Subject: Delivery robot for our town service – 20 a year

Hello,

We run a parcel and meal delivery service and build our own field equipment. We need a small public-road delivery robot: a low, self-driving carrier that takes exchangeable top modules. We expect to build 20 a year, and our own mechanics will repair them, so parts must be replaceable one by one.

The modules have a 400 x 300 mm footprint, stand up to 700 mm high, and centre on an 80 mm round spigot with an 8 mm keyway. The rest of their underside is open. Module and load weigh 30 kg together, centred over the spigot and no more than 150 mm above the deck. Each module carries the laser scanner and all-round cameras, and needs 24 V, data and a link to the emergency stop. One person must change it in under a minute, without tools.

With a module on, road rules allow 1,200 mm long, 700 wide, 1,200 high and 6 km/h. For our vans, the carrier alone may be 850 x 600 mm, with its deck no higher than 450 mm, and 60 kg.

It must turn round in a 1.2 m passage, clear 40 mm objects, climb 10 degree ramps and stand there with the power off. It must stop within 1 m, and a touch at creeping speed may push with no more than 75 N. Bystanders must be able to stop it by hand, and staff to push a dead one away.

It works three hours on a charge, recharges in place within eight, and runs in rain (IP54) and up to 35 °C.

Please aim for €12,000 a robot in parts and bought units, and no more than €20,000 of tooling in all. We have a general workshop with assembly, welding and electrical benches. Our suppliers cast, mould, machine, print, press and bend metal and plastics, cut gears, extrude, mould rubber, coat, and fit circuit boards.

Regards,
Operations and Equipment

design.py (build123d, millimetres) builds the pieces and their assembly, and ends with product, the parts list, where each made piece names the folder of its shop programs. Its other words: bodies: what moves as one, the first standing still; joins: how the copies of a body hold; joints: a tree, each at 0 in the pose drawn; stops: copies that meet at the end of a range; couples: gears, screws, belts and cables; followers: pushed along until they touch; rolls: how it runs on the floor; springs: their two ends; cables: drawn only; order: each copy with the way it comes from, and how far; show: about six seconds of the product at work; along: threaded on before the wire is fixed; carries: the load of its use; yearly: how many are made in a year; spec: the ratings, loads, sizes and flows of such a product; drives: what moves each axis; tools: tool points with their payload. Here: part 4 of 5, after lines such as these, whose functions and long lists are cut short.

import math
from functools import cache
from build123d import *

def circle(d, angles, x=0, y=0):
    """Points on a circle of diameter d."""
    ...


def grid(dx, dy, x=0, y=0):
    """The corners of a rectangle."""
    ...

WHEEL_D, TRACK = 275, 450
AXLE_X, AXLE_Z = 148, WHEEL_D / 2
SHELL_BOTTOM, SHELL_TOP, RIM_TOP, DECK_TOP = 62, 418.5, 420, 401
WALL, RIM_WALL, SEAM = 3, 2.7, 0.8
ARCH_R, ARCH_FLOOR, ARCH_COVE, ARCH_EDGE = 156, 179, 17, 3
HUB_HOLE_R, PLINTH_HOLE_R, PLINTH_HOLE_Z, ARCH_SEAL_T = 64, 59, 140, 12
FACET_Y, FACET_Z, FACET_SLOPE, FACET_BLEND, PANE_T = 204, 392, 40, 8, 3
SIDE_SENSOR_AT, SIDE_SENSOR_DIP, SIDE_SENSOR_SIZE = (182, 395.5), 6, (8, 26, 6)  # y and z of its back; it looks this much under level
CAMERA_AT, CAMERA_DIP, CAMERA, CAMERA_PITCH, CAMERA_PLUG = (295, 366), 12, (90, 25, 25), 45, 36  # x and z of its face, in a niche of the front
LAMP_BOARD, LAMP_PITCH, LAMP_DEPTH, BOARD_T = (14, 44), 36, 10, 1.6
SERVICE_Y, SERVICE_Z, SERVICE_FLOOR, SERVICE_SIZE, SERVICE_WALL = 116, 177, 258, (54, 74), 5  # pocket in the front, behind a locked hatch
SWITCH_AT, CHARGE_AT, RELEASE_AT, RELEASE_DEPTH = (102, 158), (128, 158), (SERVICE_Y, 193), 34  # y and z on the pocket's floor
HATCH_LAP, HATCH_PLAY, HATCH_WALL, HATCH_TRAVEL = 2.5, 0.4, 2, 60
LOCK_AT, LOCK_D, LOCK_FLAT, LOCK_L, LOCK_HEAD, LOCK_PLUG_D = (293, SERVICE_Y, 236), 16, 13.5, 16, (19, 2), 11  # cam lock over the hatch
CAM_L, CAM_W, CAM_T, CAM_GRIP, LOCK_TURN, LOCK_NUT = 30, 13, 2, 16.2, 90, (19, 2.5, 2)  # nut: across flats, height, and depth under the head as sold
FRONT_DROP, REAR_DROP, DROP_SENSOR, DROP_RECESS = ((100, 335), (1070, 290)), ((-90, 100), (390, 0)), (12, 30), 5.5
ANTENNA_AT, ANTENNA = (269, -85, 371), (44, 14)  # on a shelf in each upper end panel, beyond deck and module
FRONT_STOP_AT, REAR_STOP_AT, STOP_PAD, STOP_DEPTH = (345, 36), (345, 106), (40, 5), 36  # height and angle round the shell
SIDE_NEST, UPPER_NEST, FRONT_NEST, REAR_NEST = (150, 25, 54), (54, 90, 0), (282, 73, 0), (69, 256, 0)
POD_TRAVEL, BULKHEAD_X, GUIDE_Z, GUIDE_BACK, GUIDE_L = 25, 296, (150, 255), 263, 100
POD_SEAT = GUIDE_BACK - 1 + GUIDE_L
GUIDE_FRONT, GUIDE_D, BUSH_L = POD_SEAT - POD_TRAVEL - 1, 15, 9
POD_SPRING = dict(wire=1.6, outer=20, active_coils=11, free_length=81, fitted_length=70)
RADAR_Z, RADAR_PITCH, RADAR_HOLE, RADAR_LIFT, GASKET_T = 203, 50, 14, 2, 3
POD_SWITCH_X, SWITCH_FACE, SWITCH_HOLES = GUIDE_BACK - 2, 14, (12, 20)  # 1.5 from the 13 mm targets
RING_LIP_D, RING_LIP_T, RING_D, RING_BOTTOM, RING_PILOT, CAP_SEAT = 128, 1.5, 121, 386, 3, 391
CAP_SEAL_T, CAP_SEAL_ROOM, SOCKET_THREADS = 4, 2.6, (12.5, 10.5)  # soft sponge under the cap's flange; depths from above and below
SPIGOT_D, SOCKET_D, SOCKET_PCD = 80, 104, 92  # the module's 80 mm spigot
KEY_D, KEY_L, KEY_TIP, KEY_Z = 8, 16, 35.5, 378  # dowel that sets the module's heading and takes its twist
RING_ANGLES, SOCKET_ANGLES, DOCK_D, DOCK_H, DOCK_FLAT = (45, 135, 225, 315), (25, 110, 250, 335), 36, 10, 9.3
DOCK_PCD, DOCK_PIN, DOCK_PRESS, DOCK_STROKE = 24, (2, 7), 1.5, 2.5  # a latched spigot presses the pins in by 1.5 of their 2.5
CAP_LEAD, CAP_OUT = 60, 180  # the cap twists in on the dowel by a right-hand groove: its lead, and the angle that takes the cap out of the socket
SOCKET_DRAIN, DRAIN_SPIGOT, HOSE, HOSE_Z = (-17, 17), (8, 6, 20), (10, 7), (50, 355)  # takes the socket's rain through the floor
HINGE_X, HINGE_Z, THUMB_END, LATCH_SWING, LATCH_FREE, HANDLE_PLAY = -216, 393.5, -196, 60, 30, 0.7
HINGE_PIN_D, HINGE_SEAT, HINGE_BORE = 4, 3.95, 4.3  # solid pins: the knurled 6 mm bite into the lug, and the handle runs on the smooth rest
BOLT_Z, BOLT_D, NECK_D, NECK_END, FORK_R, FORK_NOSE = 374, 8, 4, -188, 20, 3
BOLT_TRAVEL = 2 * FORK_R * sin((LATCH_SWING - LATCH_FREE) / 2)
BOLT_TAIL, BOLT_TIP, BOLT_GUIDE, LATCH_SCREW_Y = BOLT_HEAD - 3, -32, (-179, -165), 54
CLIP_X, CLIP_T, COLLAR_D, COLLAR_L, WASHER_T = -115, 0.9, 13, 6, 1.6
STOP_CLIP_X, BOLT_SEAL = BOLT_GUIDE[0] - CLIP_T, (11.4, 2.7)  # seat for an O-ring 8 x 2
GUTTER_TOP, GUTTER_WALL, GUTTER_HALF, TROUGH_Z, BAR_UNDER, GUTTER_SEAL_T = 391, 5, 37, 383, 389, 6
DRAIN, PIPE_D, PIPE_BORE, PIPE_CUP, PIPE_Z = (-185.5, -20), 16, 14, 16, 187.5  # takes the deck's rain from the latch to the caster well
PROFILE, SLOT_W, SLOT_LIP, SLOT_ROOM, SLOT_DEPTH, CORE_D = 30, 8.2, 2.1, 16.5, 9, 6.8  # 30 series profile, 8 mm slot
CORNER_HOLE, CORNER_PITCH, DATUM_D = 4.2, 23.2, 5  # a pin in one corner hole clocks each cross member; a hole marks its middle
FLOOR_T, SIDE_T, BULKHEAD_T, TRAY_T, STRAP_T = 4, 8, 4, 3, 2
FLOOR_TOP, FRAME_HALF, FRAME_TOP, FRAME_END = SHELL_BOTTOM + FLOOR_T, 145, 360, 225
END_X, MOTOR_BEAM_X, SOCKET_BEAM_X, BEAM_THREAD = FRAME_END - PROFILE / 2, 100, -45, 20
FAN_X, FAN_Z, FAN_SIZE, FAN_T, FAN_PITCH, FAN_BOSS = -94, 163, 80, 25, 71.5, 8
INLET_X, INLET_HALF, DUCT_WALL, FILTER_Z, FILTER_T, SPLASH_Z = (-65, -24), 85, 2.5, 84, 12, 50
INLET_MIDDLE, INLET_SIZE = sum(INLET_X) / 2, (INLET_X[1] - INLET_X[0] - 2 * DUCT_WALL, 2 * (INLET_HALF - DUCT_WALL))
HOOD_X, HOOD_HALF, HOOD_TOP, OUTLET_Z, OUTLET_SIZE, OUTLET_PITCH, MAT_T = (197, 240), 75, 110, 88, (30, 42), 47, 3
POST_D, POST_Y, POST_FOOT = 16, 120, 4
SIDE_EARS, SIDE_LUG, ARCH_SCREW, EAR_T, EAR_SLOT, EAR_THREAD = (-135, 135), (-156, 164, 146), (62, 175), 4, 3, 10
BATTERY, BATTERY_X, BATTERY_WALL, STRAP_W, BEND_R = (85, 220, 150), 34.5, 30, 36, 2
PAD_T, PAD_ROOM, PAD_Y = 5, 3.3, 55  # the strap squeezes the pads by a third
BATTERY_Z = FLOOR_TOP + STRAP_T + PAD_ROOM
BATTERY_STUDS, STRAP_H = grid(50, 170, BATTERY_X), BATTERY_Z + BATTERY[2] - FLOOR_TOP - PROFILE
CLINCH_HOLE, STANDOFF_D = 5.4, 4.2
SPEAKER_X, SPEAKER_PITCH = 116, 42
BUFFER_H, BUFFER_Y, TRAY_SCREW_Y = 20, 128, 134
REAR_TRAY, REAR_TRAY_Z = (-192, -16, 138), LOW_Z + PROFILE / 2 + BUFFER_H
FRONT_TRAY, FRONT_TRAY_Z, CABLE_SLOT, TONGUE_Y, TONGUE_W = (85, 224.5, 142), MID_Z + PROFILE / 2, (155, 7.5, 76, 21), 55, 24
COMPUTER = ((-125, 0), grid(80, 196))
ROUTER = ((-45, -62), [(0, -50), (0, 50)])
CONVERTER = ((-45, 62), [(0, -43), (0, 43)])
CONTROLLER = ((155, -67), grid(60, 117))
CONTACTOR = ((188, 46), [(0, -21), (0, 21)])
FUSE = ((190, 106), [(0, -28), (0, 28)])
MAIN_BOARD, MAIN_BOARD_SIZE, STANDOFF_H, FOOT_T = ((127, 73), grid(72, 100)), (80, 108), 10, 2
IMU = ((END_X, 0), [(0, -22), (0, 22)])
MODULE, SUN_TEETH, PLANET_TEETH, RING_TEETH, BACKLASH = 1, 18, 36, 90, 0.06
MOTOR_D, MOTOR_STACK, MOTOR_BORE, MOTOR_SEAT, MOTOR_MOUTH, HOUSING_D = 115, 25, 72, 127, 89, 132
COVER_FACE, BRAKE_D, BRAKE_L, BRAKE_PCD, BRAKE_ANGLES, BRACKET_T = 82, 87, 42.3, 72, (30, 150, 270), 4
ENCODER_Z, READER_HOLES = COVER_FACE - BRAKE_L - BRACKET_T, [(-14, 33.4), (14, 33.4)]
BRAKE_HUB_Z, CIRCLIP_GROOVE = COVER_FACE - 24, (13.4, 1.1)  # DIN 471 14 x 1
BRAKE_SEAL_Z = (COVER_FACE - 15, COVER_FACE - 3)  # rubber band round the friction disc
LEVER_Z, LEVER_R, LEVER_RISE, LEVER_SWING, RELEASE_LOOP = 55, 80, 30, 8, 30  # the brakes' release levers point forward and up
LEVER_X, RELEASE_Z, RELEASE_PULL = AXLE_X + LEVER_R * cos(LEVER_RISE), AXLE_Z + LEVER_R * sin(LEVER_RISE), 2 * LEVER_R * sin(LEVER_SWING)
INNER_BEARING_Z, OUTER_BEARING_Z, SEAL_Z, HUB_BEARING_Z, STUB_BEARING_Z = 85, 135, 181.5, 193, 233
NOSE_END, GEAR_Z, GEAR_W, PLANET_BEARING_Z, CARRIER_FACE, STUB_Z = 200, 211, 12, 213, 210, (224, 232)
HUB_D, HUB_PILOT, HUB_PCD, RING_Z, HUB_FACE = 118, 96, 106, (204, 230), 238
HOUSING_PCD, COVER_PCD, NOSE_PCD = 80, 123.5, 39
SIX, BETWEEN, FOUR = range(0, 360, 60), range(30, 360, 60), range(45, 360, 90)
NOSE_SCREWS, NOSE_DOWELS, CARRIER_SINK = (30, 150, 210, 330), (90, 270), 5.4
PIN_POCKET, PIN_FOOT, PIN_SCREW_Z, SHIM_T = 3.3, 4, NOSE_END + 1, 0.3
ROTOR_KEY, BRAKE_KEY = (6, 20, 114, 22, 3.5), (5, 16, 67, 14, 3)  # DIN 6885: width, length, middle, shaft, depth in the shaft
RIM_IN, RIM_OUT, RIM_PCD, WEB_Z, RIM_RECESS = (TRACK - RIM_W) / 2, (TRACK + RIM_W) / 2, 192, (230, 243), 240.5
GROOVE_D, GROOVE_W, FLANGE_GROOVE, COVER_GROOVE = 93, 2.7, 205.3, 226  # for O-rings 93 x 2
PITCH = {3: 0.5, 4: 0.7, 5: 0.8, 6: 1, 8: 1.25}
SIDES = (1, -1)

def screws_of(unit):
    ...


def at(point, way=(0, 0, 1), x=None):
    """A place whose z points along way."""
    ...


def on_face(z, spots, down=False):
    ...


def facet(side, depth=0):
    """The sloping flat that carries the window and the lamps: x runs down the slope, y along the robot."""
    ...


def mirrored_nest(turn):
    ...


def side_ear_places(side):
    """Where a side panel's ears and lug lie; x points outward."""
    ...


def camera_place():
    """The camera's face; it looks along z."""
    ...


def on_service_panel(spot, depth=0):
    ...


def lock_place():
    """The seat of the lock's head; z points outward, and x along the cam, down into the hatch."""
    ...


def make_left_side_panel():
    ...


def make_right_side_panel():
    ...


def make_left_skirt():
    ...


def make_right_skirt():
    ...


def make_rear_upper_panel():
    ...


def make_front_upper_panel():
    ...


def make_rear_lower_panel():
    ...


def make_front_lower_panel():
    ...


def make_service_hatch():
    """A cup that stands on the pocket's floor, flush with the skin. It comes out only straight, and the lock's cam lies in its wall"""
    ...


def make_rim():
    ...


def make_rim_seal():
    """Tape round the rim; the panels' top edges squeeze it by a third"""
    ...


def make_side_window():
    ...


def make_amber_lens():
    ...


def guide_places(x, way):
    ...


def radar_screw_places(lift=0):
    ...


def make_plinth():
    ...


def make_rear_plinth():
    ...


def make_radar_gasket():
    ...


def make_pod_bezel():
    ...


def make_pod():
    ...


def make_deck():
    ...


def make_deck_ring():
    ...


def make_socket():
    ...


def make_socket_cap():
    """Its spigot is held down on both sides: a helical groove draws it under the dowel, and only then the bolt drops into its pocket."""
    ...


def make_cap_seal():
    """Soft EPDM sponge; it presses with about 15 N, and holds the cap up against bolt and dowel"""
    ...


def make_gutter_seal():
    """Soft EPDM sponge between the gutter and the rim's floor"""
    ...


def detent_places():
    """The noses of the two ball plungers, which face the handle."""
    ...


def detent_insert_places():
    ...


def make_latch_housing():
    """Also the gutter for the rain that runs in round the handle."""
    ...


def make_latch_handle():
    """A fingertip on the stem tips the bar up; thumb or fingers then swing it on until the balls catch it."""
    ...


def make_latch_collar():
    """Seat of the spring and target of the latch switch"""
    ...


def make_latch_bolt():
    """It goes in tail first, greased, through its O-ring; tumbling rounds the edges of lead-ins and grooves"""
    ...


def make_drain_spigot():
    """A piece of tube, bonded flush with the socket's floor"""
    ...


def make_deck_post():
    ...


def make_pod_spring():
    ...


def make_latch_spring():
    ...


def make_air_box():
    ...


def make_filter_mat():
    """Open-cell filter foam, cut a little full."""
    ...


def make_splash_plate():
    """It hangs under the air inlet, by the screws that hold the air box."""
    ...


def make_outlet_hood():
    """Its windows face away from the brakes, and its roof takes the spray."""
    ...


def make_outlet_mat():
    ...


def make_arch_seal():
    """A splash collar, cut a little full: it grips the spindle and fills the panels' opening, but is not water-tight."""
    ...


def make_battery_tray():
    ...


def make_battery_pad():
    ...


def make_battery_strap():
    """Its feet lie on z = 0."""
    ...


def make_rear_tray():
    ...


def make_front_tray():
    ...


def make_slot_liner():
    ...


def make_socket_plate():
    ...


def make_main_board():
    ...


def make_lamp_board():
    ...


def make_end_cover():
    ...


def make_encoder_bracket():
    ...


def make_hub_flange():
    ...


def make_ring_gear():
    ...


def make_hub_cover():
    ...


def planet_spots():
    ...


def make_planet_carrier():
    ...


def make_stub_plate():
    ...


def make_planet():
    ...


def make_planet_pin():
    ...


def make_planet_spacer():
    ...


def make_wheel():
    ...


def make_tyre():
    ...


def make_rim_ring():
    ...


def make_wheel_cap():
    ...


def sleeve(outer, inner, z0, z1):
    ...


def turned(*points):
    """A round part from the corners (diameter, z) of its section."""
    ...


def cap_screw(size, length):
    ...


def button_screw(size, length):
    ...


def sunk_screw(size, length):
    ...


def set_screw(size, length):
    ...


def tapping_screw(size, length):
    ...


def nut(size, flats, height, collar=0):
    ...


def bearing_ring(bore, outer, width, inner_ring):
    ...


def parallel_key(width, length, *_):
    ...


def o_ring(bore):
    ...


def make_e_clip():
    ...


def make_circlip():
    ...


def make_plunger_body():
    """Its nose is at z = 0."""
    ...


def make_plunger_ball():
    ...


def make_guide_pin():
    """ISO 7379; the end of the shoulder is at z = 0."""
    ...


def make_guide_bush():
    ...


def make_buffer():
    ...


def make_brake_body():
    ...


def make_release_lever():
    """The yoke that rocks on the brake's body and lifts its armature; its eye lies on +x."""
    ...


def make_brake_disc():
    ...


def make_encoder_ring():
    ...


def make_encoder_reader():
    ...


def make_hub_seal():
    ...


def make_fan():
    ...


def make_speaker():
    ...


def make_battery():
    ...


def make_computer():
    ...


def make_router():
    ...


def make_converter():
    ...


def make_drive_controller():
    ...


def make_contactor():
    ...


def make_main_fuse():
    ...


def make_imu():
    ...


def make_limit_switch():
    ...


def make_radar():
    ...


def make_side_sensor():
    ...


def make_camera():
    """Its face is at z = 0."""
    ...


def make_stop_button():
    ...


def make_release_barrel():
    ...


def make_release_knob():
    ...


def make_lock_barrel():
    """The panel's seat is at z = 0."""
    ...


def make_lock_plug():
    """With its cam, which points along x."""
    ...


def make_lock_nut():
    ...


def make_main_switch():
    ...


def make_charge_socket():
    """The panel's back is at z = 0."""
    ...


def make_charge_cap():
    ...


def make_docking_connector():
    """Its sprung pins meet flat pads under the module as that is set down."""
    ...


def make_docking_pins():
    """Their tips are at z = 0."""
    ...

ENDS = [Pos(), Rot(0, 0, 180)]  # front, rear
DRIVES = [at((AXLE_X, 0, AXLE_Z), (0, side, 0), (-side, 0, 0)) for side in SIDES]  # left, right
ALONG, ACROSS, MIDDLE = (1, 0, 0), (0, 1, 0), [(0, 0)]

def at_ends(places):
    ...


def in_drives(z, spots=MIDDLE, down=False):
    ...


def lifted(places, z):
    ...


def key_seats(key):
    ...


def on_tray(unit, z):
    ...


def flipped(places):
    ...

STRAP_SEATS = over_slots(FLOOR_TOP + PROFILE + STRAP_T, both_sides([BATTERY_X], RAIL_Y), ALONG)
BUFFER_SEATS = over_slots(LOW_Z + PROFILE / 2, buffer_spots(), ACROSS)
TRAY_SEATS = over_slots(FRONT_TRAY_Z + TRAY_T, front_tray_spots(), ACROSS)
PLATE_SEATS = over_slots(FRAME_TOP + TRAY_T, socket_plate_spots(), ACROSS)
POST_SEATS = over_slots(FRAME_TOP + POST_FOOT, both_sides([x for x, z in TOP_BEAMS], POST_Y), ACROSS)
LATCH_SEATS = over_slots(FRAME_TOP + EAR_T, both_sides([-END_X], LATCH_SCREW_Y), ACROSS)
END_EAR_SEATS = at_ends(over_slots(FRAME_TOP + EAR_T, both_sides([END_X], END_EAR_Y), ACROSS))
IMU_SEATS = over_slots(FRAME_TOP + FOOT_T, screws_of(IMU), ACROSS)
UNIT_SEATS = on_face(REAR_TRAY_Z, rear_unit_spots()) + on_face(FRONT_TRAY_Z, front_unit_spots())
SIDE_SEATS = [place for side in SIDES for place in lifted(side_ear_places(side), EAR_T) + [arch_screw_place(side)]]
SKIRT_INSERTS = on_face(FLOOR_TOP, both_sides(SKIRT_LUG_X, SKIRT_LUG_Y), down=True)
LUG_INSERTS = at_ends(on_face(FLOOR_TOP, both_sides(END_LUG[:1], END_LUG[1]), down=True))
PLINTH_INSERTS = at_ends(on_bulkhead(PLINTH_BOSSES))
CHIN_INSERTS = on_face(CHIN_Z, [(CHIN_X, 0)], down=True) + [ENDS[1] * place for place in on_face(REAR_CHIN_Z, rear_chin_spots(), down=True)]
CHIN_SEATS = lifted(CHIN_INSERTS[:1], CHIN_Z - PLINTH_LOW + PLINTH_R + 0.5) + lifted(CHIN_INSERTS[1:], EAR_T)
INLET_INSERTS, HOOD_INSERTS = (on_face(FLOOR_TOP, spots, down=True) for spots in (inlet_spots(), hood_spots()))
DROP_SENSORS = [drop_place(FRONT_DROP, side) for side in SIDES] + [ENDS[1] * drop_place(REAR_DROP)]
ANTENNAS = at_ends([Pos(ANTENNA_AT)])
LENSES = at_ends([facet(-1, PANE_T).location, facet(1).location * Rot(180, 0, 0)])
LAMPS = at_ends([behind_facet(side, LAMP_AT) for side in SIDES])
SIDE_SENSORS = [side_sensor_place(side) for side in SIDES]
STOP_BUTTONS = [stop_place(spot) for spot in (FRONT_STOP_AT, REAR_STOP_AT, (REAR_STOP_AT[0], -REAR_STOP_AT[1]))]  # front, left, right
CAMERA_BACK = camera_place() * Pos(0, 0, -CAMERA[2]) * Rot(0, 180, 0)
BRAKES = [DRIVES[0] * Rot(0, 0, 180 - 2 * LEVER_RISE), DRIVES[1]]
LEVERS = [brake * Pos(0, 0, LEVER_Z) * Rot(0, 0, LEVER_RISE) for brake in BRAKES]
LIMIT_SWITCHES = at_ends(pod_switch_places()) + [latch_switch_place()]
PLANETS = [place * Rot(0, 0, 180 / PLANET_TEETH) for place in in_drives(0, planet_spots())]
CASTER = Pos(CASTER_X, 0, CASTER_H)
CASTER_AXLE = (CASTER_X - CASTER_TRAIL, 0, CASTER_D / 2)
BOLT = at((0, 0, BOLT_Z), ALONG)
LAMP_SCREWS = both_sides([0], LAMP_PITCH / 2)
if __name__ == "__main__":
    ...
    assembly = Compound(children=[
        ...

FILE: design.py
        *[place * bearing_ring(20, 42, 12, True) for place in in_drives(INNER_BEARING_Z)],  # Back bearing inner ring
        *[place * bearing_ring(20, 42, 12, False) for place in in_drives(INNER_BEARING_Z)],  # Back bearing outer ring
        *[drive * make_end_cover() for drive in DRIVES],  # End cover
        *[place * cap_screw(4, 16) for place in in_drives(COVER_FACE, circle(COVER_PCD, FOUR), True)],  # End cover screw
        *[place * parallel_key(*BRAKE_KEY) for place in key_seats(BRAKE_KEY)],  # Brake key
        *[brake * make_brake_body() for brake in BRAKES],  # Brake body
        *[place * make_release_lever() for place in LEVERS],  # Release lever
        *[drive * make_brake_disc() for drive in DRIVES],  # Brake disc
        *[drive * sleeve(BRAKE_D + 3, BRAKE_D - 0.8, *BRAKE_SEAL_Z) for drive in DRIVES],  # Brake seal
        *[place * make_circlip() for place in in_drives(BRAKE_HUB_Z - 1)],  # Brake circlip
        *[place * make_encoder_bracket() for place in in_drives(ENCODER_Z)],  # Encoder bracket
        *[place * cap_screw(4, 55) for place in in_drives(ENCODER_Z, circle(BRAKE_PCD, BRAKE_ANGLES), True)],  # Brake screw
        *[drive * make_encoder_ring() for drive in DRIVES],  # Encoder ring
        *[drive * at((10.99, 0, ENCODER_Z - 14), ALONG) * set_screw(3, 5) for drive in DRIVES],  # Encoder set screw
        *[drive * make_encoder_reader() for drive in DRIVES],  # Encoder reader
        *[place * cap_screw(3, 10) for place in in_drives(ENCODER_Z - 6.8, READER_HOLES, True)],  # Reader screw
        # planetary hubs
        *[place * make_arch_seal() for place in in_drives(ARCH_FLOOR - 1 - ARCH_SEAL_T)],  # Arch seal
        *[drive * make_hub_flange() for drive in DRIVES],  # Hub flange
        *[place * make_hub_seal() for place in in_drives(SEAL_Z)],  # Hub seal
        *[place * bearing_ring(50, 65, 7, True) for place in in_drives(HUB_BEARING_Z)],  # Hub bearing inner ring
        *[place * bearing_ring(50, 65, 7, False) for place in in_drives(HUB_BEARING_Z)],  # Hub bearing outer ring
        *[place * o_ring(GROOVE_D) for place in in_drives(FLANGE_GROOVE + GROOVE_W / 2)],  # Flange O-ring
        *[place * sleeve(5, 0, 0, 12) for place in in_drives(NOSE_END - 6.5, circle(NOSE_PCD, NOSE_DOWELS))],  # Carrier dowel
        *[drive * make_planet_carrier() for drive in DRIVES],  # Planet carrier
        *[place * cap_screw(5, 16) for place in in_drives(CARRIER_FACE - CARRIER_SINK, circle(NOSE_PCD, NOSE_SCREWS))],  # Carrier screw
        *[place * make_planet_pin() for place in PLANETS],  # Planet pin
        *[place * sunk_screw(5, 12) for place in in_drives(PIN_SCREW_Z, planet_spots(), True)],  # Pin screw
        *[place * make_planet() for place in PLANETS],  # Planet
        *[place * bearing_ring(10, 26, 8, True) for place in lifted(PLANETS, PLANET_BEARING_Z)],  # Planet bearing inner ring
        *[place * bearing_ring(10, 26, 8, False) for place in lifted(PLANETS, PLANET_BEARING_Z)],  # Planet bearing outer ring
        *[place * make_planet_spacer() for place in PLANETS],  # Planet spacer
        *[drive * make_stub_plate() for drive in DRIVES],  # Stub plate
        *[place * sunk_screw(5, 16) for place in in_drives(STUB_Z[1], planet_spots())],  # Stub screw
        *[place * bearing_ring(20, 42, 12, True) for place in in_drives(STUB_BEARING_Z)],  # Stub bearing inner ring
        *[place * bearing_ring(20, 42, 12, False) for place in in_drives(STUB_BEARING_Z)],  # Stub bearing outer ring
        *[place * sleeve(41.7, 30, 0, SHIM_T) for place in in_drives(STUB_BEARING_Z + 12)],  # Hub shim
        *[drive * make_ring_gear() for drive in DRIVES],  # Ring gear
        *[drive * make_hub_cover() for drive in DRIVES],  # Hub cover
        *[place * o_ring(GROOVE_D) for place in in_drives(COVER_GROOVE + GROOVE_W / 2)],  # Cover O-ring
        *[place * sunk_screw(5, 45) for place in in_drives(HUB_FACE, circle(HUB_PCD, SIX))],  # Hub screw
        # wheels
        *[drive * make_wheel() for drive in DRIVES],  # Wheel
        *[drive * make_tyre() for drive in DRIVES],  # Tyre
        *[drive * make_rim_ring() for drive in DRIVES],  # Rim ring
        *[place * sunk_screw(4, 10) for place in in_drives(RIM_RECESS, circle(RIM_PCD, BETWEEN))],  # Rim ring screw
        *[place * button_screw(5, 20) for place in in_drives(WEB_Z[1], circle(HUB_PCD, BETWEEN))],  # Wheel screw
        *[drive * make_wheel_cap() for drive in DRIVES],  # Wheel cap
        # battery, fan and speaker
        Pos(BATTERY_X, 0, FLOOR_TOP) * make_battery_tray(),  # Battery tray-1
        *[place * sleeve(4, 0, 0, 12) for place in on_face(FLOOR_TOP + STRAP_T, BATTERY_STUDS, True)],  # Tray stud
        *[place * nut(4, 7, 3.2, 1.8) for place in on_face(SHELL_BOTTOM, BATTERY_STUDS, True)],  # Tray nut
        *[Pos(BATTERY_X, side * PAD_Y, BATTERY_Z - PAD_ROOM) * make_battery_pad() for side in SIDES],  # Battery pad
        Pos(BATTERY_X, 0, BATTERY_Z) * make_battery(),  # Battery-1
        Pos(BATTERY_X, 0, FLOOR_TOP + PROFILE) * make_battery_strap(),  # Battery strap-1
        *[place * button_screw(6, 10) for place in STRAP_SEATS],  # Strap screw
        Pos() * make_air_box(),  # Air box-1
        at((FAN_X, 0, FAN_Z + FAN_T), (0, 0, -1)) * make_fan(),  # Fan-1
        *[place * tapping_screw(3.5, 32) for place in on_face(FAN_Z + FAN_T, grid(FAN_PITCH, FAN_PITCH, FAN_X))],  # Fan screw
        Pos(INLET_MIDDLE, 0, FILTER_Z) * make_filter_mat(),  # Filter mat-1
        Pos() * make_splash_plate(),  # Splash plate-1
        *[place * button_screw(4, 16) for place in lifted(INLET_INSERTS, FLOOR_T + EAR_T)],  # Splash screw
        Pos() * make_outlet_hood(),  # Outlet hood-1
        at((HOOD_X[1], 0, OUTLET_Z), ALONG) * make_outlet_mat(),  # Outlet mat-1
        *[place * button_screw(4, 12) for place in lifted(HOOD_INSERTS, FLOOR_T)],  # Hood screw
        *[place * sleeve(5, 4, -8, 0) for place in INLET_INSERTS + HOOD_INSERTS],  # Duct insert
        Pos(SPEAKER_X, 0, FLOOR_TOP) * make_speaker(),  # Speaker-1
        *[place * button_screw(3, 12) for place in on_face(SHELL_BOTTOM, grid(SPEAKER_PITCH, SPEAKER_PITCH, SPEAKER_X), True)],  # Speaker screw
        *[place * nut(3, 5.5, 2.4, 1.6) for place in on_face(FLOOR_TOP + 3, grid(SPEAKER_PITCH, SPEAKER_PITCH, SPEAKER_X))],  # Speaker nut
        # electronics
        *[place * make_buffer() for place in BUFFER_SEATS],  # Rubber buffer
        Pos(0, 0, REAR_TRAY_Z) * make_rear_tray(),  # Rear tray-1
        *[place * button_screw(6, 8) for place in lifted(BUFFER_SEATS, BUFFER_H + TRAY_T)],  # Buffer screw
        Pos(0, 0, FRONT_TRAY_Z) * make_front_tray(),  # Front tray-1
        at((*CABLE_SLOT[:2], FRONT_TRAY_Z + TRAY_T), (0, 0, -1)) * make_slot_liner(),  # Slot liner-1
        *[place * button_screw(6, 10) for place in TRAY_SEATS],  # Tray screw
        *[place * turned((4, -0.9), (CLINCH_HOLE, -0.9), (CLINCH_HOLE, 0), (7.9, 0), (7.9, 2), (4, 2)) for place in flipped(UNIT_SEATS)],  # Clinch nut
        *[place * button_screw(4, 8) for place in lifted(UNIT_SEATS, TRAY_T + FOOT_T)],  # Unit screw
        on_tray(COMPUTER, REAR_TRAY_Z) * make_computer(),  # Computer-1
        on_tray(ROUTER, REAR_TRAY_Z) * make_router(),  # Router-1
        on_tray(CONVERTER, REAR_TRAY_Z) * make_converter(),  # Converter-1
        on_tray(CONTROLLER, FRONT_TRAY_Z) * make_drive_controller(),  # Drive controller-1
        on_tray(CONTACTOR, FRONT_TRAY_Z) * make_contactor(),  # Contactor-1
        on_tray(FUSE, FRONT_TRAY_Z) * make_main_fuse(),  # Main fuse-1
        *[place * sleeve(STANDOFF_D, 3, 0, STANDOFF_H) for place in on_face(FRONT_TRAY_Z, screws_of(MAIN_BOARD))],  # Standoff
        Pos(*MAIN_BOARD[0], FRONT_TRAY_Z + STANDOFF_H) * make_main_board(),  # Main board-1
        *[place * button_screw(3, 8) for place in on_face(FRONT_TRAY_Z + STANDOFF_H + BOARD_T, screws_of(MAIN_BOARD))],  # Board screw
        Pos(*IMU[0], FRAME_TOP) * make_imu(),  # Inertial sensor-1
        *[place * button_screw(4, 10) for place in IMU_SEATS],  # Inertial sensor screw
        # shell
        Rot(*FRONT_NEST).inverse() * make_front_lower_panel(),  # Front lower panel-1
        ENDS[1] * Rot(*REAR_NEST).inverse() * make_rear_lower_panel(),  # Rear lower panel-1
        Rot(*UPPER_NEST).inverse() * make_front_upper_panel(),  # Front upper panel-1
        ENDS[1] * Rot(*UPPER_NEST).inverse() * make_rear_upper_panel(),  # Rear upper panel-1
        Pos() * make_left_skirt(),  # Left skirt-1
        Pos() * make_right_skirt(),  # Right skirt-1
        Rot(*SIDE_NEST).inverse() * make_left_side_panel(),  # Left side panel-1
        Rot(*mirrored_nest(SIDE_NEST)).inverse() * make_right_side_panel(),  # Right side panel-1
        *[place * sleeve(5, 4, -8, 0) for place in CHIN_INSERTS],  # Chin insert
        *[place * sleeve(5, 4, -8, 0) for place in LUG_INSERTS],  # Lug insert
        *[place * sleeve(5, 4, -8, 0) for place in SKIRT_INSERTS],  # Skirt insert
        *[side_ear_places(side)[-1] * sleeve(5, 4, -8, 0) for side in SIDES],  # Bracket insert
        *[place * button_screw(4, 12) for place in lifted(LUG_INSERTS, FLOOR_T)],  # Lug screw
        *[place * sleeve(18, 6.4, 0, WASHER_T) for place in END_EAR_SEATS],  # Upper panel washer
        *[place * button_screw(6, 12) for place in lifted(END_EAR_SEATS, WASHER_T)],  # Upper panel screw
        *[place * button_screw(4, 12) for place in lifted(SKIRT_INSERTS, FLOOR_T)],  # Skirt screw
        *[place * sleeve(9, 4.3, 0, 0.8) for place in SIDE_SEATS],  # Side panel washer
        *[place * button_screw(4, 12) for place in lifted(SIDE_SEATS, 0.8)],  # Side panel screw
        *[facet(side, PANE_T).location * make_side_window() for side in SIDES],  # Side window
        *[place * make_amber_lens() for place in LENSES],  # Amber lens
        *[place * make_lamp_board() for place in flipped(lifted(LAMPS, BOARD_T))],  # Lamp board
        *[lamp * place * tapping_screw(2.2, 6.5) for lamp in LAMPS for place in on_face(BOARD_T, LAMP_SCREWS)],  # Lamp screw
        *[place * make_side_sensor() for place in SIDE_SENSORS],  # Side sensor
        *[sensor * place * tapping_screw(2.2, 6.5) for sensor in SIDE_SENSORS for place in on_face(SIDE_SENSOR_SIZE[2] - FOOT_T, LAMP_SCREWS, True)],  # Side sensor screw
        camera_place() * make_camera(),  # Camera-1
        *[CAMERA_BACK * Pos(side * CAMERA_PITCH / 2, 0, WALL) * button_screw(3, 8) for side in SIDES],  # Camera screw
        *[place * make_stop_button() for place in STOP_BUTTONS],  # Stop button
        *[place * nut(22, 27, 5) for place in flipped(lifted(STOP_BUTTONS, -STOP_PAD[1]))],  # Stop nut
        *[place * sleeve(DROP_SENSOR[0], 0, -DROP_SENSOR[1], 0) for place in DROP_SENSORS],  # Drop sensor
        *[place * sleeve(ANTENNA[0], 0, 0, ANTENNA[1]) for place in ANTENNAS],  # Antenna
        on_service_panel(RELEASE_AT) * make_release_barrel(),  # Release barrel-1
        on_service_panel(RELEASE_AT) * make_release_knob(),  # Release knob-1
        on_service_panel(SWITCH_AT) * make_main_switch(),  # Main switch-1
        on_service_panel(CHARGE_AT, WALL) * make_charge_socket(),  # Charge socket-1
        on_service_panel(CHARGE_AT, WALL) * make_charge_cap(),  # Charge cap-1
        *[place * nut(16, 19, 3) for place in [*flipped(on_service_panel(spot, WALL) for spot in (RELEASE_AT, SWITCH_AT)), on_service_panel(CHARGE_AT)]],  # Panel nut
        Pos() * make_service_hatch(),  # Service hatch-1
        lock_place() * make_lock_barrel(),  # Lock barrel-1
        lock_place() * make_lock_plug(),  # Lock plug-1
        lock_place() * Pos(0, 0, LOCK_NUT[2] - WALL) * make_lock_nut(),  # Lock nut-1
        # pods
        Pos() * make_plinth(),  # Plinth-1
        ENDS[1] * make_rear_plinth(),  # Rear plinth-1
        *[place * sleeve(5, 4, -8, 0) for place in PLINTH_INSERTS],  # Plinth insert
        *[place * button_screw(4, 12) for place in lifted(PLINTH_INSERTS, BULKHEAD_T)],  # Plinth screw
        *[place * button_screw(4, 12) for place in CHIN_SEATS],  # Chin screw
        *[end * make_pod_bezel() for end in ENDS],  # Pod bezel
        *[end * make_pod() for end in ENDS],  # Pod
        *[place * sleeve(7, 6, -12, 0) for place in at_ends(guide_places(POD_SEAT, -1))],  # Pod insert
        *[place * make_guide_pin() for place in at_ends(guide_places(POD_SEAT, -1))],  # Guide pin
        *[place * make_guide_bush() for place in at_ends(guide_places(GUIDE_BACK, -1))],  # Inner guide bush
        *[place * make_guide_bush() for place in at_ends(guide_places(GUIDE_FRONT, 1))],  # Outer guide bush
        *[place * make_pod_spring() for place in at_ends(guide_places(BULKHEAD_X, 1))],  # Pod spring
        *[end * at((BULKHEAD_X, 0, RADAR_Z), ALONG) * make_radar_gasket() for end in ENDS],  # Radar gasket
        *[end * at((BULKHEAD_X + RADAR_LIFT, 0, RADAR_Z), ALONG) * make_radar() for end in ENDS],  # Radar
        *[place * tapping_screw(2.9, 9.5) for place in at_ends(radar_screw_places(RADAR_LIFT + FOOT_T))],  # Radar screw
        *[place * make_limit_switch() for place in LIMIT_SWITCHES],  # Proximity switch
        *[place * Pos(x, 0, 6) * tapping_screw(2.9, 13) for place in LIMIT_SWITCHES for x in SWITCH_HOLES],  # Switch screw
        # deck, socket and latch
        *[place * make_deck_post() for place in lifted(POST_SEATS, -POST_FOOT)],  # Deck post
        *[place * cap_screw(6, 12) for place in POST_SEATS],  # Post screw
        at((MOTOR_BEAM_X, 0, FRAME_TOP + TRAY_T), (0, 0, -1)) * sleeve(DATUM_D, 0, 0, 28),  # Datum dowel-1
        Pos(0, 0, FRAME_TOP) * make_socket_plate(),  # Socket plate-1
        *[place * button_screw(6, 10) for place in PLATE_SEATS],  # Socket plate screw
        Pos() * make_socket(),  # Socket-1
        *[place * sunk_screw(4, 12) for place in on_face(FRAME_TOP, circle(SOCKET_PCD, SOCKET_ANGLES), True)],  # Socket screw
        at((KEY_TIP, 0, KEY_Z), ALONG) * sleeve(KEY_D, 0, 0, KEY_L),  # Socket key-1
        Pos(0, 0, FRAME_TOP + TRAY_T) * make_docking_connector(),  # Docking connector-1
        Pos(0, 0, FRAME_TOP + TRAY_T + DOCK_H) * make_docking_pins(),  # Docking pins-1
        at((0, 0, FRAME_TOP), (0, 0, -1)) * nut(20, 24, 4),  # Socket nut-1
        Pos(*SOCKET_DRAIN, FRAME_TOP + TRAY_T) * make_drain_spigot(),  # Drain spigot-1
        Pos(*SOCKET_DRAIN) * sleeve(*HOSE, *HOSE_Z),  # Drain hose-1
        Pos() * make_latch_housing(),  # Latch housing-1
        *[place * sleeve(18, 6.4, 0, WASHER_T) for place in LATCH_SEATS],  # Latch washer
        *[place * button_screw(6, 12) for place in lifted(LATCH_SEATS, WASHER_T)],  # Latch screw
        Pos() * make_latch_handle(),  # Latch handle-1

        *[at((HINGE_X, side * (GUTTER_HALF - 0.5), HINGE_Z), (0, -side, 0)) * sleeve(HINGE_PIN_D, 0, 0, 20) for side in SIDES],  # Hinge pin
        *[place * sleeve(7, 6, -12, 0) for place in detent_insert_places()],  # Detent insert
        *[place * make_plunger_body() for place in detent_places()],  # Detent body
        *[place * make_plunger_ball() for place in detent_places()],  # Detent ball
        BOLT * make_latch_bolt(),  # Latch bolt-1
        BOLT * Pos(0, 0, BOLT_GUIDE[1] - BOLT_SEAL[1] / 2) * o_ring(BOLT_D),  # Bolt O-ring-1
        BOLT * Pos(0, 0, BOLT_GUIDE[1]) * sleeve(16, 8.4, 0, WASHER_T),  # Bolt washer-1
        BOLT * make_latch_collar(),  # Latch collar-1
        *[BOLT * Pos(0, 0, x) * Rot(0, 0, -90) * make_e_clip() for x in (CLIP_X, STOP_CLIP_X)],  # E-clip
        BOLT * Pos(0, 0, BOLT_GUIDE[1] + WASHER_T) * make_latch_spring(),  # Latch spring-1
        Pos(*DRAIN) * sleeve(PIPE_D, PIPE_BORE, PIPE_Z, FRAME_TOP - 0.5),  # Drain pipe-1
        Pos(0, 0, GUTTER_TOP) * make_gutter_seal(),  # Gutter seal-1
        Pos() * make_rim(),  # Rim-1
        Pos() * make_rim_seal(),  # Rim seal-1
        Pos() * make_deck(),  # Deck-1
        Pos() * make_deck_ring(),  # Deck ring-1
        *[place * sunk_screw(4, 16) for place in on_face(CAP_SEAT, circle(SOCKET_PCD, RING_ANGLES))],  # Deck ring screw
        Pos() * make_socket_cap(),  # Socket cap-1
        Pos(0, 0, CAP_SEAT + CAP_SEAL_ROOM - CAP_SEAL_T) * make_cap_seal(),  # Cap seal-1
        Pos() * sleeve(DOCK_D, 0, FRAME_TOP + TRAY_T + DOCK_H, CAP_SEAT - 7),  # Bridge plug-1
    ])


# ================================================================ product
def own(name, k, count=1):
    """The copies of the k-th side, end or drive, each of which has count of them."""
    return [f"{name}-{k * count + n + 1}" for n in range(count)]


def every(name, count):
    return own(name, 0, count)


def one(name, k=0):
    return f"{name}-{k + 1}"


def made(name, material, finish, **more):
    return {name: {"folder": name.lower().replace(" ", "_"), "material": material, "finish": finish, **more}}


def bought(what, *names, **more):
    return {name: {"bought": what, **more} for name in names}


def thread(male, d, pitch, z0, z1):
    return {"male": male, "d": d, "pitch": pitch, "from": [0, 0, z0], "to": [0, 0, z1]}


def put(copies, way=None, travel=40, **more):
    return {"put": [copies] if isinstance(copies, str) else copies, **({"from": list(way), "travel": travel} if way else {}), **more}


def group(name, steps, way=None, travel=40, **more):
    return [{"group": name, "steps": steps}, put("@" + name, way, travel, **more)]


def rings(bearing, k):
    return [one(bearing + " inner ring", k), one(bearing + " outer ring", k)]


def out_of(place):
    return [round(v, 4) for v in Plane(place).z_dir]


WHITE, GREY, DARK, BLUE, ALLOY, ANODISED = "#fbfbfb paint", "#e6e6e6 paint", "#2e2e2e paint", "#0079ff paint", "aluminium", "anodised aluminium"
PLATE, BAR, TOUGH = "aluminium 5052-H32", "aluminium 6061-T6", "alloy steel 42CrMo4"
A2 = dict(material="stainless steel A2", finish="steel")
MOTOR = "frameless brushless motor kit 115 x 25, bore 72, 24 V 15 A, 4.3 N m, Hall sensors"
# Each brake holds 15 N m at its wheel, 1.6 times the 9.4 that 80 kg needs on 10 degrees. In every stop they close on wheels that the controller has already
# ramped down. Only a loss of power closes them at speed: they then pull 0.31 g laden, and the caster lifts at 0.35.
BRAKE = "power-off spring brake, size 87, 3 N m, 24 V 20 W, bore 14, with flange, hand release lever, release switch and seal ring, IP54"
LOCK = "cam lock 16 x 16, cam 30, 2 keys, keyed alike"
DOCK = "docking connector with 12 sprung pins, free height 4.5, stroke 2.5, 0.6 N each, M20 panel mount, 60 V, 3 A, IP67"
RELEASE = "Bowden control cable with a twist-lock T-handle, 16 mm panel mount, 25 mm stroke, stainless"
DETENT = "ball plunger M6 x 15, socket, stainless, 7 to 14 N, with nylon locking patch"
ENCODER = "magnetic ring encoder 32, bore 12, 12800 steps, 5 V, IP67"
HUB_BEARING = "thin section bearing 50 x 65 x 7, radial, 6.1 kN"
SWIVEL = "swivel castor 125 x 37, grey rubber, plate 100 x 85, 100 kg"
PIECES = {
    **made("Floor plate", PLATE, ALLOY), **made("Side frame", BAR, ALLOY), **made("Bulkhead", PLATE, ALLOY),
    **made("Rail", "aluminium 6063-T6", ALLOY), **made("Cross member", "aluminium 6063-T6", ALLOY), **made("Caster well", "PA12", "white plastic"),
    **made("Motor housing", BAR, ALLOY), **made("End cover", BAR, ALLOY), **made("Rotor hub", BAR, ALLOY), **made("Sun shaft", TOUGH, "steel"),
    **made("Encoder bracket", PLATE, ALLOY), **made("Hub flange", BAR, ANODISED), **made("Planet carrier", "aluminium 7075-T6", ALLOY),
    **made("Planet pin", TOUGH, "steel"), **made("Planet", "case-hardening steel 16MnCr5", "steel"), **made("Planet spacer", "free-cutting steel 11SMnPb30", "steel"),
    **made("Stub plate", "aluminium 7075-T6", ALLOY), **made("Ring gear", TOUGH, "zinc steel"), **made("Hub cover", BAR, ANODISED),
    **made("Wheel", BAR, ALLOY), **made("Tyre", "rubber EPDM", "#a6a6a6 rubber"), **made("Rim ring", BAR, BLUE), **made("Wheel cap", "PA12", WHITE),
    **made("Battery tray", PLATE, ALLOY), **made("Battery strap", PLATE, ALLOY), **made("Battery pad", "foam", "black"), **made("Filter mat", "foam", "black"),
    **made("Outlet mat", "foam", "black"), **made("Cap seal", "foam", "black"), **made("Gutter seal", "foam", "black"), **made("Arch seal", "foam", "black"),
    **made("Rear tray", PLATE, ALLOY), **made("Front tray", PLATE, ALLOY), **made("Main board", "FR4", "green"), **made("Lamp board", "FR4", "white"),
    **made("Front lower panel", "PA12", WHITE), **made("Rear lower panel", "PA12", WHITE), **made("Front upper panel", "PA12", WHITE), **made("Rear upper panel", "PA12", WHITE),
    **made("Left skirt", "PA12", WHITE), **made("Right skirt", "PA12", WHITE), **made("Left side panel", "PA12", WHITE), **made("Right side panel", "PA12", WHITE),
    **made("Side window", "acrylic", "#333333 plastic"), **made("Amber lens", "acrylic", "#ffd24a plastic"), **made("Rim", "ASA", WHITE),
    **made("Plinth", "PA12", WHITE), **made("Pod bezel", "PA12", BLUE), **made("Pod", "PA12", DARK), **made("Pod spring", "stainless steel 304", "steel"),
    **made("Deck", PLATE, GREY), **made("Deck post", BAR, ALLOY), **made("Deck ring", BAR, WHITE), **made("Socket plate", PLATE, ALLOY), **made("Socket", BAR, ALLOY),
    **made("Socket cap", "PA12", "#949494 paint"), **made("Latch housing", "PA12", GREY), **made("Latch handle", "PA12", GREY),
    **made("Latch bolt", "stainless steel 303", "steel"), **made("Latch spring", "stainless steel 304", "steel"),
    **made("Latch collar", "free-cutting steel 11SMnPb30", "zinc steel"), **made("Radar gasket", "foam", "black"),
    **made("Slot liner", "PA12", "white plastic"), **made("Window liner", "PA12", "white plastic"), **made("Drain spigot", "aluminium 6063-T6", ALLOY),
    **made("Air box", "PA12", "white plastic"), **made("Splash plate", "PA12", "white plastic"), **made("Outlet hood", "PA12", "white plastic"),
    **made("Rear plinth", "PA12", WHITE), **made("Service hatch", "PA12", WHITE), **made("Skid", "PA12", "white plastic"),
    # What faces the road or the rain is stainless.
    **bought("ISO7380 M3x12", "Speaker screw", **A2), **bought("ISO7380 M4x12", "Well screw", "Lug screw", "Skirt screw", "Chin screw", "Hood screw", **A2),
    **bought("ISO7380 M4x16", "Splash screw", **A2), **bought("ISO7380 M5x20", "Wheel screw", **A2), **bought("ISO7380 M6x12", "Floor screw", **A2), **bought("ISO7380 M6x16", "Skid screw", **A2),
    **bought("ISO7380 M8x10", "Caster screw", **A2), **bought("ISO10642 M4x10", "Rim ring screw", **A2), **bought("ISO10642 M4x16", "Deck ring screw", **A2),
    **bought("ISO10642 M5x45", "Hub screw", **A2), **bought("ISO10511 M4", "Tray nut", **A2),
    **bought("ISO7380 M3x8", "Board screw", "Camera screw"), **bought("ISO7380 M4x8", "Unit screw"),
    **bought("ISO7380 M4x10", "Inertial sensor screw"), **bought("ISO7380 M4x12", "Side panel screw", "Plinth screw"),
    **bought("ISO7380 M6x8", "Buffer screw"), **bought("ISO7380 M6x10", "Strap screw", "Tray screw", "Socket plate screw"),
    **bought("ISO7380 M6x12", "Bulkhead screw", "Latch screw", "Upper panel screw"), **bought("ISO7380 M6x16", "Rail screw", "Housing screw"),
    **bought("ISO7380 M8x25", "Frame screw"),
    **bought("ISO4762 M3x10", "Reader screw"), **bought("ISO4762 M4x16", "End cover screw"), **bought("ISO4762 M4x55", "Brake screw"),
    **bought("ISO4762 M5x16", "Carrier screw"), **bought("ISO4762 M6x12", "Post screw"), **bought("ISO4026 M3x5", "Encoder set screw"),
    **bought("ISO10642 M5x16", "Stub screw"), **bought("ISO10642 M5x12", "Pin screw"), **bought("ISO10642 M4x12", "Socket screw"),
    **bought("ISO7089 M4", "Side panel washer"), **bought("ISO7089 M8", "Bolt washer"),
    **bought("TAPPING 2.2x6.5", "Lamp screw", "Side sensor screw"), **bought("TAPPING 2.9x9.5", "Radar screw"),
    **bought("TAPPING 2.9x13", "Switch screw"), **bought("TAPPING 3.5x32", "Fan screw"), **bought("ISO10511 M3", "Speaker nut"),
    **bought("INSERT M4x8", "Well insert", "Lug insert", "Chin insert", "Skirt insert", "Bracket insert", "Plinth insert", "Duct insert"),
    **bought("INSERT M6x12", "Pod insert", "Detent insert"), **bought("CLINCH M4", "Clinch nut"), **bought("STUD M4x12", "Tray stud"), **bought("STANDOFF M3x10", "Standoff"),
    **bought("ISO2338 5x12", "Carrier dowel"), **bought("ISO2338 5x28", "Datum dowel"), **bought("ISO2338 8x16", "Socket key"),
    **bought("DIN6799 7", "E-clip"), **bought("ORING 93x2", "Flange O-ring", "Cover O-ring"), **bought("ORING 8x2", "Bolt O-ring"),
    **bought("shaft circlip DIN 471 14 x 1, groove 13.4 x 1.1", "Brake circlip", material="spring steel", finish="blackened steel", grams=0.65, flexible=True),
    **bought("BEARING 6004", *[f"{place} bearing {ring} ring" for place in ("Front", "Back", "Stub") for ring in ("inner", "outer")]),
    **bought("BEARING 6000", "Planet bearing inner ring", "Planet bearing outer ring"),
    **bought(HUB_BEARING, "Hub bearing inner ring", material="bearing steel", finish="steel", grams=21),
    **bought(HUB_BEARING, "Hub bearing outer ring", material="bearing steel", finish="steel", grams=30),
    **bought("rotary shaft seal 60 x 80 x 8, type A, nbr", "Hub seal", material="rubber NBR", finish="black", grams=39),
    # The shims are picked on the bench, from 0.1 to 0.5, to leave 0.05 to 0.1 of end play.
    **bought("shim ring 30 x 42 x 0.3, steel, DIN 988", "Motor shim", "Hub shim", material="spring steel", finish="steel", grams=1.6),
    **bought("rigid PVC pipe 16 x 1, 172 long", "Drain pipe", material="PVC", finish="grey plastic", grams=12),
    **bought("silicone hose 7 x 10, 305 long", "Drain hose", material="silicone", finish="grey rubber", grams=14),
    **bought("self-adhesive EPDM sponge tape 6 x 3, light grey, 1.6 m", "Rim seal", material="foam", finish="#e6e6e6 rubber", grams=4),
    **bought("rubber dust cap for a 16 mm panel socket", "Charge cap", material="rubber", finish="black", grams=1),
    **bought("large washer ISO 7093 M6, 18 x 1.6", "Latch washer", "Upper panel washer", material="mild steel", finish="zinc steel", grams=2.8),
    **bought("parallel key DIN6885 A 6 x 6 x 20, steel C45", "Rotor key", material="steel C45", finish="steel", grams=5.3),
    **bought("parallel key DIN6885 A 5 x 5 x 16, steel C45", "Brake key", material="steel C45", finish="steel", grams=2.9),
    **bought("solid hinge pin for plastics 4 h9 x 20, one end knurled over 6 mm, stainless", "Hinge pin", material="stainless steel 303", finish="steel", grams=2),
    **bought("spring pin ISO 8752 4 x 16, stainless", "Member pin", material="stainless spring steel 301", finish="steel", grams=0.9),
    **bought(DETENT, "Detent body", material="stainless steel", finish="steel", grams=2.5, threads=[thread(True, 6, 1, -15, 0)]),
    **bought(DETENT, "Detent ball", material="hardened stainless steel", finish="steel", grams=0.18),
    **{f"Slot nut M{size}": {"bought": f"T-slot nut for profile 30, slot 8, M{size}, with spring ball, steel", "material": "mild steel", "finish": "zinc steel", "grams": 8,
                             "threads": [thread(False, size, PITCH[size], 1.6, -4.2)]} for size in (4, 6, 8)},
    **bought("panel nut M16 x 1, 19 across flats, brass", "Panel nut", material="brass", finish="nickel", grams=2.8, threads=[thread(False, 16, 1, 0, 3)]),
    **bought("panel nut M20 x 1.5, 24 across flats, brass", "Socket nut", material="brass", finish="nickel", grams=6, threads=[thread(False, 20, 1.5, 0, 4)]),
    **bought("panel nut M22 x 1.5, 27 across flats, polyamide", "Stop nut", material="pa6", finish="grey plastic", grams=1.5, threads=[thread(False, 22, 1.5, 0, 5)]),
    **bought("shoulder screw 8 x 100, M6, ISO 7379, hardened stainless 416", "Guide pin", material="stainless steel 416", finish="steel", grams=46,
             threads=[thread(True, 6, 1, -2.6, -11)]),
    **bought("flanged plain bush 8 x 10 x 10, flange 15, plastic", "Inner guide bush", "Outer guide bush", material="filled pa6 with solid lubricant",
             finish="dark grey plastic", grams=0.55),
    **bought("rubber buffer mount 20 x 20 M6, stud 8 mm and tapped hole", "Rubber buffer", material="steel plates bonded to rubber", finish="black", grams=18,
             threads=[thread(True, 6, 1, 0, -8), thread(False, 6, 1, BUFFER_H, BUFFER_H - 6)]),
    **bought(MOTOR, "Motor stator", material="laminated silicon steel and copper", finish="copper", grams=924),
    **bought(MOTOR, "Motor rotor", material="steel ring with neodymium magnets", finish="nickel", grams=367),
    **bought(BRAKE, "Brake body", material="mild steel S235", finish="zinc steel", grams=1083),
    **bought(BRAKE, "Brake disc", material="steel hub, aluminium disc with linings", finish="blackened steel", grams=80),
    **bought(BRAKE, "Release lever", material="mild steel S235", finish="zinc steel", grams=48),
    **bought(BRAKE, "Brake seal", material="rubber NBR", finish="black", grams=7),
    **bought(LOCK, "Lock barrel", material="zinc die-cast", finish="chrome", grams=11.6, threads=[thread(True, LOCK_D, 1, 0, -LOCK_L)]),
    **bought(LOCK, "Lock plug", material="zinc die-cast, with a zinc steel cam", finish="zinc steel", grams=16.5),
    **bought(LOCK, "Lock nut", material="zinc steel", finish="zinc steel", grams=2.2, threads=[thread(False, LOCK_D, 1, -LOCK_NUT[2], -LOCK_NUT[2] - LOCK_NUT[1])]),
    **bought(RELEASE, "Release barrel", material="stainless steel", finish="steel", grams=28, threads=[thread(True, 16, 1, -14, 0)]),
    **bought(RELEASE, "Release knob", material="stainless steel", finish="yellow plastic", grams=25),
    **bought(ENCODER, "Encoder reader", material="zinc die casting", finish="zinc", grams=32),
    **bought(ENCODER, "Encoder ring", material="mild steel S235", finish="blackened steel", grams=70,
             threads=[{"male": False, "d": 3, "pitch": 0.5, "from": [11, 0, ENCODER_Z - 14], "to": [6, 0, ENCODER_Z - 14]}]),
    **bought(SWIVEL, "Caster plate", material="zinc steel", finish="zinc steel", grams=304),
    **bought(SWIVEL, "Caster fork", material="zinc steel", finish="zinc steel", grams=430),
    **bought(SWIVEL, "Caster wheel", material="rubber", finish="#a6a6a6 rubber", grams=376),
    **bought("lithium-ion battery pack 24 V 30 Ah 720 Wh, 60 A, with BMS protection and thermistor, IP65", "Battery", material="ABS case", finish="dark blue plastic", grams=6000),
    **bought("axial fan 80 x 80 x 25, 24 V 2.4 W, 64 m3/h, IP68", "Fan", material="pbt, glass-filled", finish="black plastic", grams=74),
    **bought("waterproof loudspeaker 52 x 52, 8 ohm, 5 W", "Speaker", material="zinc steel", finish="blackened steel", grams=106),
    **bought("sealed industrial computer 12 V 45 W, IP65, with a fan on its fins", "Computer", material="aluminium", finish="dark grey paint", grams=1580),
    **bought("LTE router with GNSS receiver 12 V 6 W, dual SIM, sockets for two GNSS and two LTE antennas, IP65", "Router", material="ABS case", finish="grey plastic", grams=180),
    **bought("combined GNSS and LTE puck antenna 44 x 14, adhesive, needs no ground plane, twin coaxial lead, IP67", "Antenna", material="ABS case", finish="black plastic", grams=35),
    **bought("potted DC-DC converter 24 V to 12 V, 10 A, 94 % efficient, IP67", "Converter", material="aluminium", finish="aluminium", grams=260),
    **bought("two-axis brushless motor controller 24 V, 2 x 30 A, separate logic supply, two-channel safe torque off, safe stop 1, safe direction and safely limited speed, IP65",
             "Drive controller", material="aluminium", finish="black paint", grams=450),
    **bought("sealed DC contactor 100 A, 24 V 3 W coil", "Contactor", material="pa66 case", finish="black plastic", grams=120),
    **bought("sealed fuse box with a 50 A MIDI fuse and blade fuses of 10 A and 7.5 A, 32 V", "Main fuse", material="pa66 case", finish="black plastic", grams=70),
    **bought("inertial sensor 5 V 0.5 W, USB, IP67", "Inertial sensor", material="aluminium", finish="orange paint", grams=35),
    **bought("short-range radar sensor 60 GHz, 5 V 2 W, USB, IP67", "Radar", material="ABS case", finish="black plastic", grams=25),
    **bought("infrared time-of-flight distance sensor 5 V 0.3 W, USB, IP65", "Side sensor", material="ABS case", finish="black plastic", grams=6),
    **bought("infrared time-of-flight distance sensor, 12 mm barrel, 2 m range, 5 V 0.3 W, USB, IP67", "Drop sensor", material="ABS case", finish="black plastic", grams=8),
    **bought("stereo depth and colour camera 90 x 25 x 25, 5 V 2.5 W, USB, IP65", "Camera", material="aluminium", finish="black paint", grams=75,
             threads=[{"male": False, "d": 3, "pitch": 0.5, "from": [x, 0, -CAMERA[2]], "to": [x, 0, 6 - CAMERA[2]]} for x in (-CAMERA_PITCH / 2, CAMERA_PITCH / 2)]),
    **bought("flat inductive proximity switch 27 x 10 x 6, two-wire, normally open, 24 V 100 mA, 3 mm, IP67", "Proximity switch", material="pbt case", finish="orange plastic", grams=8),
    **bought("emergency stop button 22 mm, 40 mm head, twist release, 2 NC, one-piece body, IP65", "Stop button", material="pa6", finish="red plastic", grams=45,
             threads=[thread(True, 22, 1.5, -13, -2)]),
    **bought("latching push switch 16 mm, 3 A, IP65", "Main switch", material="stainless steel", finish="steel", grams=14, threads=[thread(True, 16, 1, -15, 0)]),
    **bought("GX aviation connector, 16 mm panel socket, 3 pins, 125 V, 7 A", "Charge socket", material="zinc alloy, nickel plated", finish="nickel", grams=12,
             threads=[thread(True, 16, 1, 0, 11.5)]),
    **bought(DOCK, "Docking connector", material="pbt case", finish="black plastic", grams=20, threads=[thread(True, 20, 1.5, -16, 0)]),
    **bought(DOCK, "Docking pins", material="brass, gold plated", finish="gold", grams=3),
    **bought("bridging plug for the docking connector, flat pads", "Bridge plug", material="pbt case, gold-plated pads", finish="black plastic", grams=14),
}

SIDE_NAMES, END_NAMES = ("left", "right"), ("front", "rear")
LOWER_PANELS, UPPER_PANELS = ([f"{name.title()} {piece} panel-1" for name in END_NAMES] for piece in ("lower", "upper"))
SKIRTS, SIDE_PANELS = ([f"{name.title()} {piece}-1" for name in SIDE_NAMES] for piece in ("skirt", "side panel"))
PLINTHS = ["Plinth-1", "Rear plinth-1"]
ABOVE, BELOW, AHEAD, BEHIND = (0, 0, 1), (0, 0, -1), (1, 0, 0), (-1, 0, 0)
BODIES, JOINTS, COUPLES, FOLLOWERS, STOPS, SPRINGS, JOINS = {"frame": ["Floor plate-1"]}, [], [], [], [], [], []


def join(kind, host, *guests):
    JOINS.extend([guest, host, kind] for guest in guests)


def joint(name, kind, point, axis, copies, on="frame", **more):
    BODIES[name] = copies
    JOINTS.append({"name": name, "type": kind, "on": on, "moves": name, "at": list(point), "axis": list(axis), **more})


# Each 6004 is pressed by the ring that turns; its other ring slides. The front one is then fixed with retaining compound.
# Screws in metal and in inserts are set with medium thread lock. Each hub takes 15 g of grease.
for k, (side, name) in enumerate(zip(SIDES, SIDE_NAMES)):
    axle = (AXLE_X, side * TRACK / 2, AXLE_Z)
    joint(f"{name} wheel", "hinge", axle, ACROSS,
          [one(piece, k) for piece in ("Hub flange", "Hub seal", "Hub bearing outer ring", "Flange O-ring", "Ring gear", "Hub cover", "Cover O-ring",
                                       "Stub bearing outer ring", "Hub shim", "Wheel", "Tyre", "Rim ring", "Wheel cap")]
          + own("Hub screw", k, 6) + own("Wheel screw", k, 6) + own("Rim ring screw", k, 6))
    joint(f"{name} rotor", "hinge", (AXLE_X, side * MOTOR_SEAT, AXLE_Z), ACROSS,
          [one(piece, k) for piece in ("Sun shaft", "Rotor hub", "Motor rotor", "Rotor key", "Brake key", "Brake disc", "Brake circlip", "Encoder ring",
                                       "Encoder set screw", "Front bearing inner ring", "Back bearing inner ring")])
    for n in range(3 * k, 3 * k + 3):
        planet = f"{name} planet {n % 3 + 1}"
        joint(planet, "hinge", (PLANETS[n] * Pos(0, 0, GEAR_Z + GEAR_W / 2)).position, ACROSS, [one("Planet", n), one("Planet bearing outer ring", n)])
        COUPLES.append({"follows": planet, "drive": f"{name} wheel", "ratio": RING_TEETH / PLANET_TEETH, "between": [one("Planet", n), one("Ring gear", k)]})
        join("press", one("Planet", n), one("Planet bearing outer ring", n))
        join("press", one("Planet pin", n), one("Planet bearing inner ring", n))
    COUPLES.append({"follows": f"{name} rotor", "drive": f"{name} planet 1", "ratio": -PLANET_TEETH / SUN_TEETH, "between": [one("Sun shaft", k), one("Planet", 3 * k)]})
    join("glue", one("Motor housing", k), one("Motor stator", k), one("Front bearing outer ring", k))
    join("glue", one("Rotor hub", k), one("Motor rotor", k))
    join("press", one("Motor housing", k), one("Hub bearing inner ring", k), one("Arch seal", k), *own("Carrier dowel", k, 2))
    join("press", one("Sun shaft", k), one("Front bearing inner ring", k), one("Back bearing inner ring", k))
    join("snap", one("Sun shaft", k), one("Brake circlip", k))
    join("press", one("Hub flange", k), one("Hub seal", k), one("Hub bearing outer ring", k))
    join("press", one("Hub cover", k), one("Stub bearing outer ring", k))
    join("snap", one("Wheel", k), one("Wheel cap", k))
    join("press", SKIRTS[k], *own("Skirt insert", k, 3), one("Bracket insert", k))
    join("glue", SIDE_PANELS[k], one("Side window", k))
    lever, detent = f"{name} release lever", f"{name} detent"
    joint(lever, "hinge", LEVERS[k].position, out_of(LEVERS[k] * Rot(-90, 0, 0)), [one("Release lever", k)], range=[0, LEVER_SWING])
    COUPLES.append({"follows": lever, "drive": "brake release", "ratio": LEVER_SWING / RELEASE_PULL, "cable": True})
    joint(detent, "slide", detent_places()[k].position, (0, side, 0), [one("Detent ball", k)], range=[0, 1])
    FOLLOWERS.append({"joint": detent, "between": [one("Detent ball", k), "Latch handle-1"], "toward": -1})

for k, (way, name) in enumerate(zip(SIDES, END_NAMES)):
    pod = f"{name} pod"
    joint(pod, "slide", (way * BULKHEAD_X, 0, RADAR_Z), (-way, 0, 0), [one("Pod", k), *own("Pod insert", k, 2), *own("Guide pin", k, 2)], range=[0, POD_TRAVEL])
    STOPS += [{"joint": pod, "at": 0, "between": [one("Guide pin", 2 * k), one("Inner guide bush", 2 * k)]},
              {"joint": pod, "at": POD_TRAVEL, "between": [one("Pod", k), one("Outer guide bush", 2 * k)]}]
    SPRINGS += [{"copy": spring, "from": ["frame", [way * BULKHEAD_X, 0, z]], "to": [pod, [way * (BULKHEAD_X + POD_SPRING["fitted_length"]), 0, z]]}
                for spring, z in zip(own("Pod spring", k, 2), GUIDE_Z)]
    join("press", one("Pod", k), *own("Pod insert", k, 2))
    join("press", PLINTHS[k], *own("Plinth insert", k, 2))
    join("glue", PLINTHS[k], one("Pod bezel", k), one("Radar gasket", k), *own("Inner guide bush", k, 2), *own("Outer guide bush", k, 2))
    join("glue", one("Bulkhead", k), one("Window liner", k))
    join("press", LOWER_PANELS[k], *own("Lug insert", k, 2))
    join("glue", UPPER_PANELS[k], *own("Amber lens", k, 2), one("Antenna", k))

joint("caster swivel", "hinge", CASTER.position, ABOVE, ["Caster fork-1"])
joint("caster wheel", "hinge", CASTER_AXLE, ACROSS, ["Caster wheel-1"], "caster swivel")
joint("latch handle", "hinge", (HINGE_X, 0, HINGE_Z), ACROSS, ["Latch handle-1"], range=[0, LATCH_SWING])
joint("latch bolt", "slide", (BOLT_GUIDE[1], 0, BOLT_Z), BEHIND, ["Latch bolt-1", "Latch collar-1", *every("E-clip", 2)], range=[0, BOLT_TRAVEL])
joint("socket cap", "screw", (0, 0, CAP_SEAT), ABOVE, ["Socket cap-1", "Cap seal-1", "Bridge plug-1"], pitch=CAP_LEAD, range=[0, CAP_OUT], comes_out=True, holds_by="hand",
      after={"latch handle": LATCH_SWING})
joint("docking pins", "slide", (0, 0, FRAME_TOP + TRAY_T + DOCK_H), ABOVE, ["Docking pins-1"], range=[DOCK_PRESS - DOCK_STROKE, DOCK_PRESS])
# Only the key frees the hatch, and the hatch doesn't go back on while the brake release is pulled.
joint("hatch lock", "hinge", LOCK_AT, AHEAD, ["Lock plug-1"], range=[0, LOCK_TURN], holds_by=["Lock plug-1", "Lock barrel-1"])
joint("service hatch", "slide", (SERVICE_FLOOR, SERVICE_Y, SERVICE_Z), AHEAD, ["Service hatch-1"], range=[0, HATCH_TRAVEL], comes_out=True, holds_by="hand",
      after={"hatch lock": LOCK_TURN})
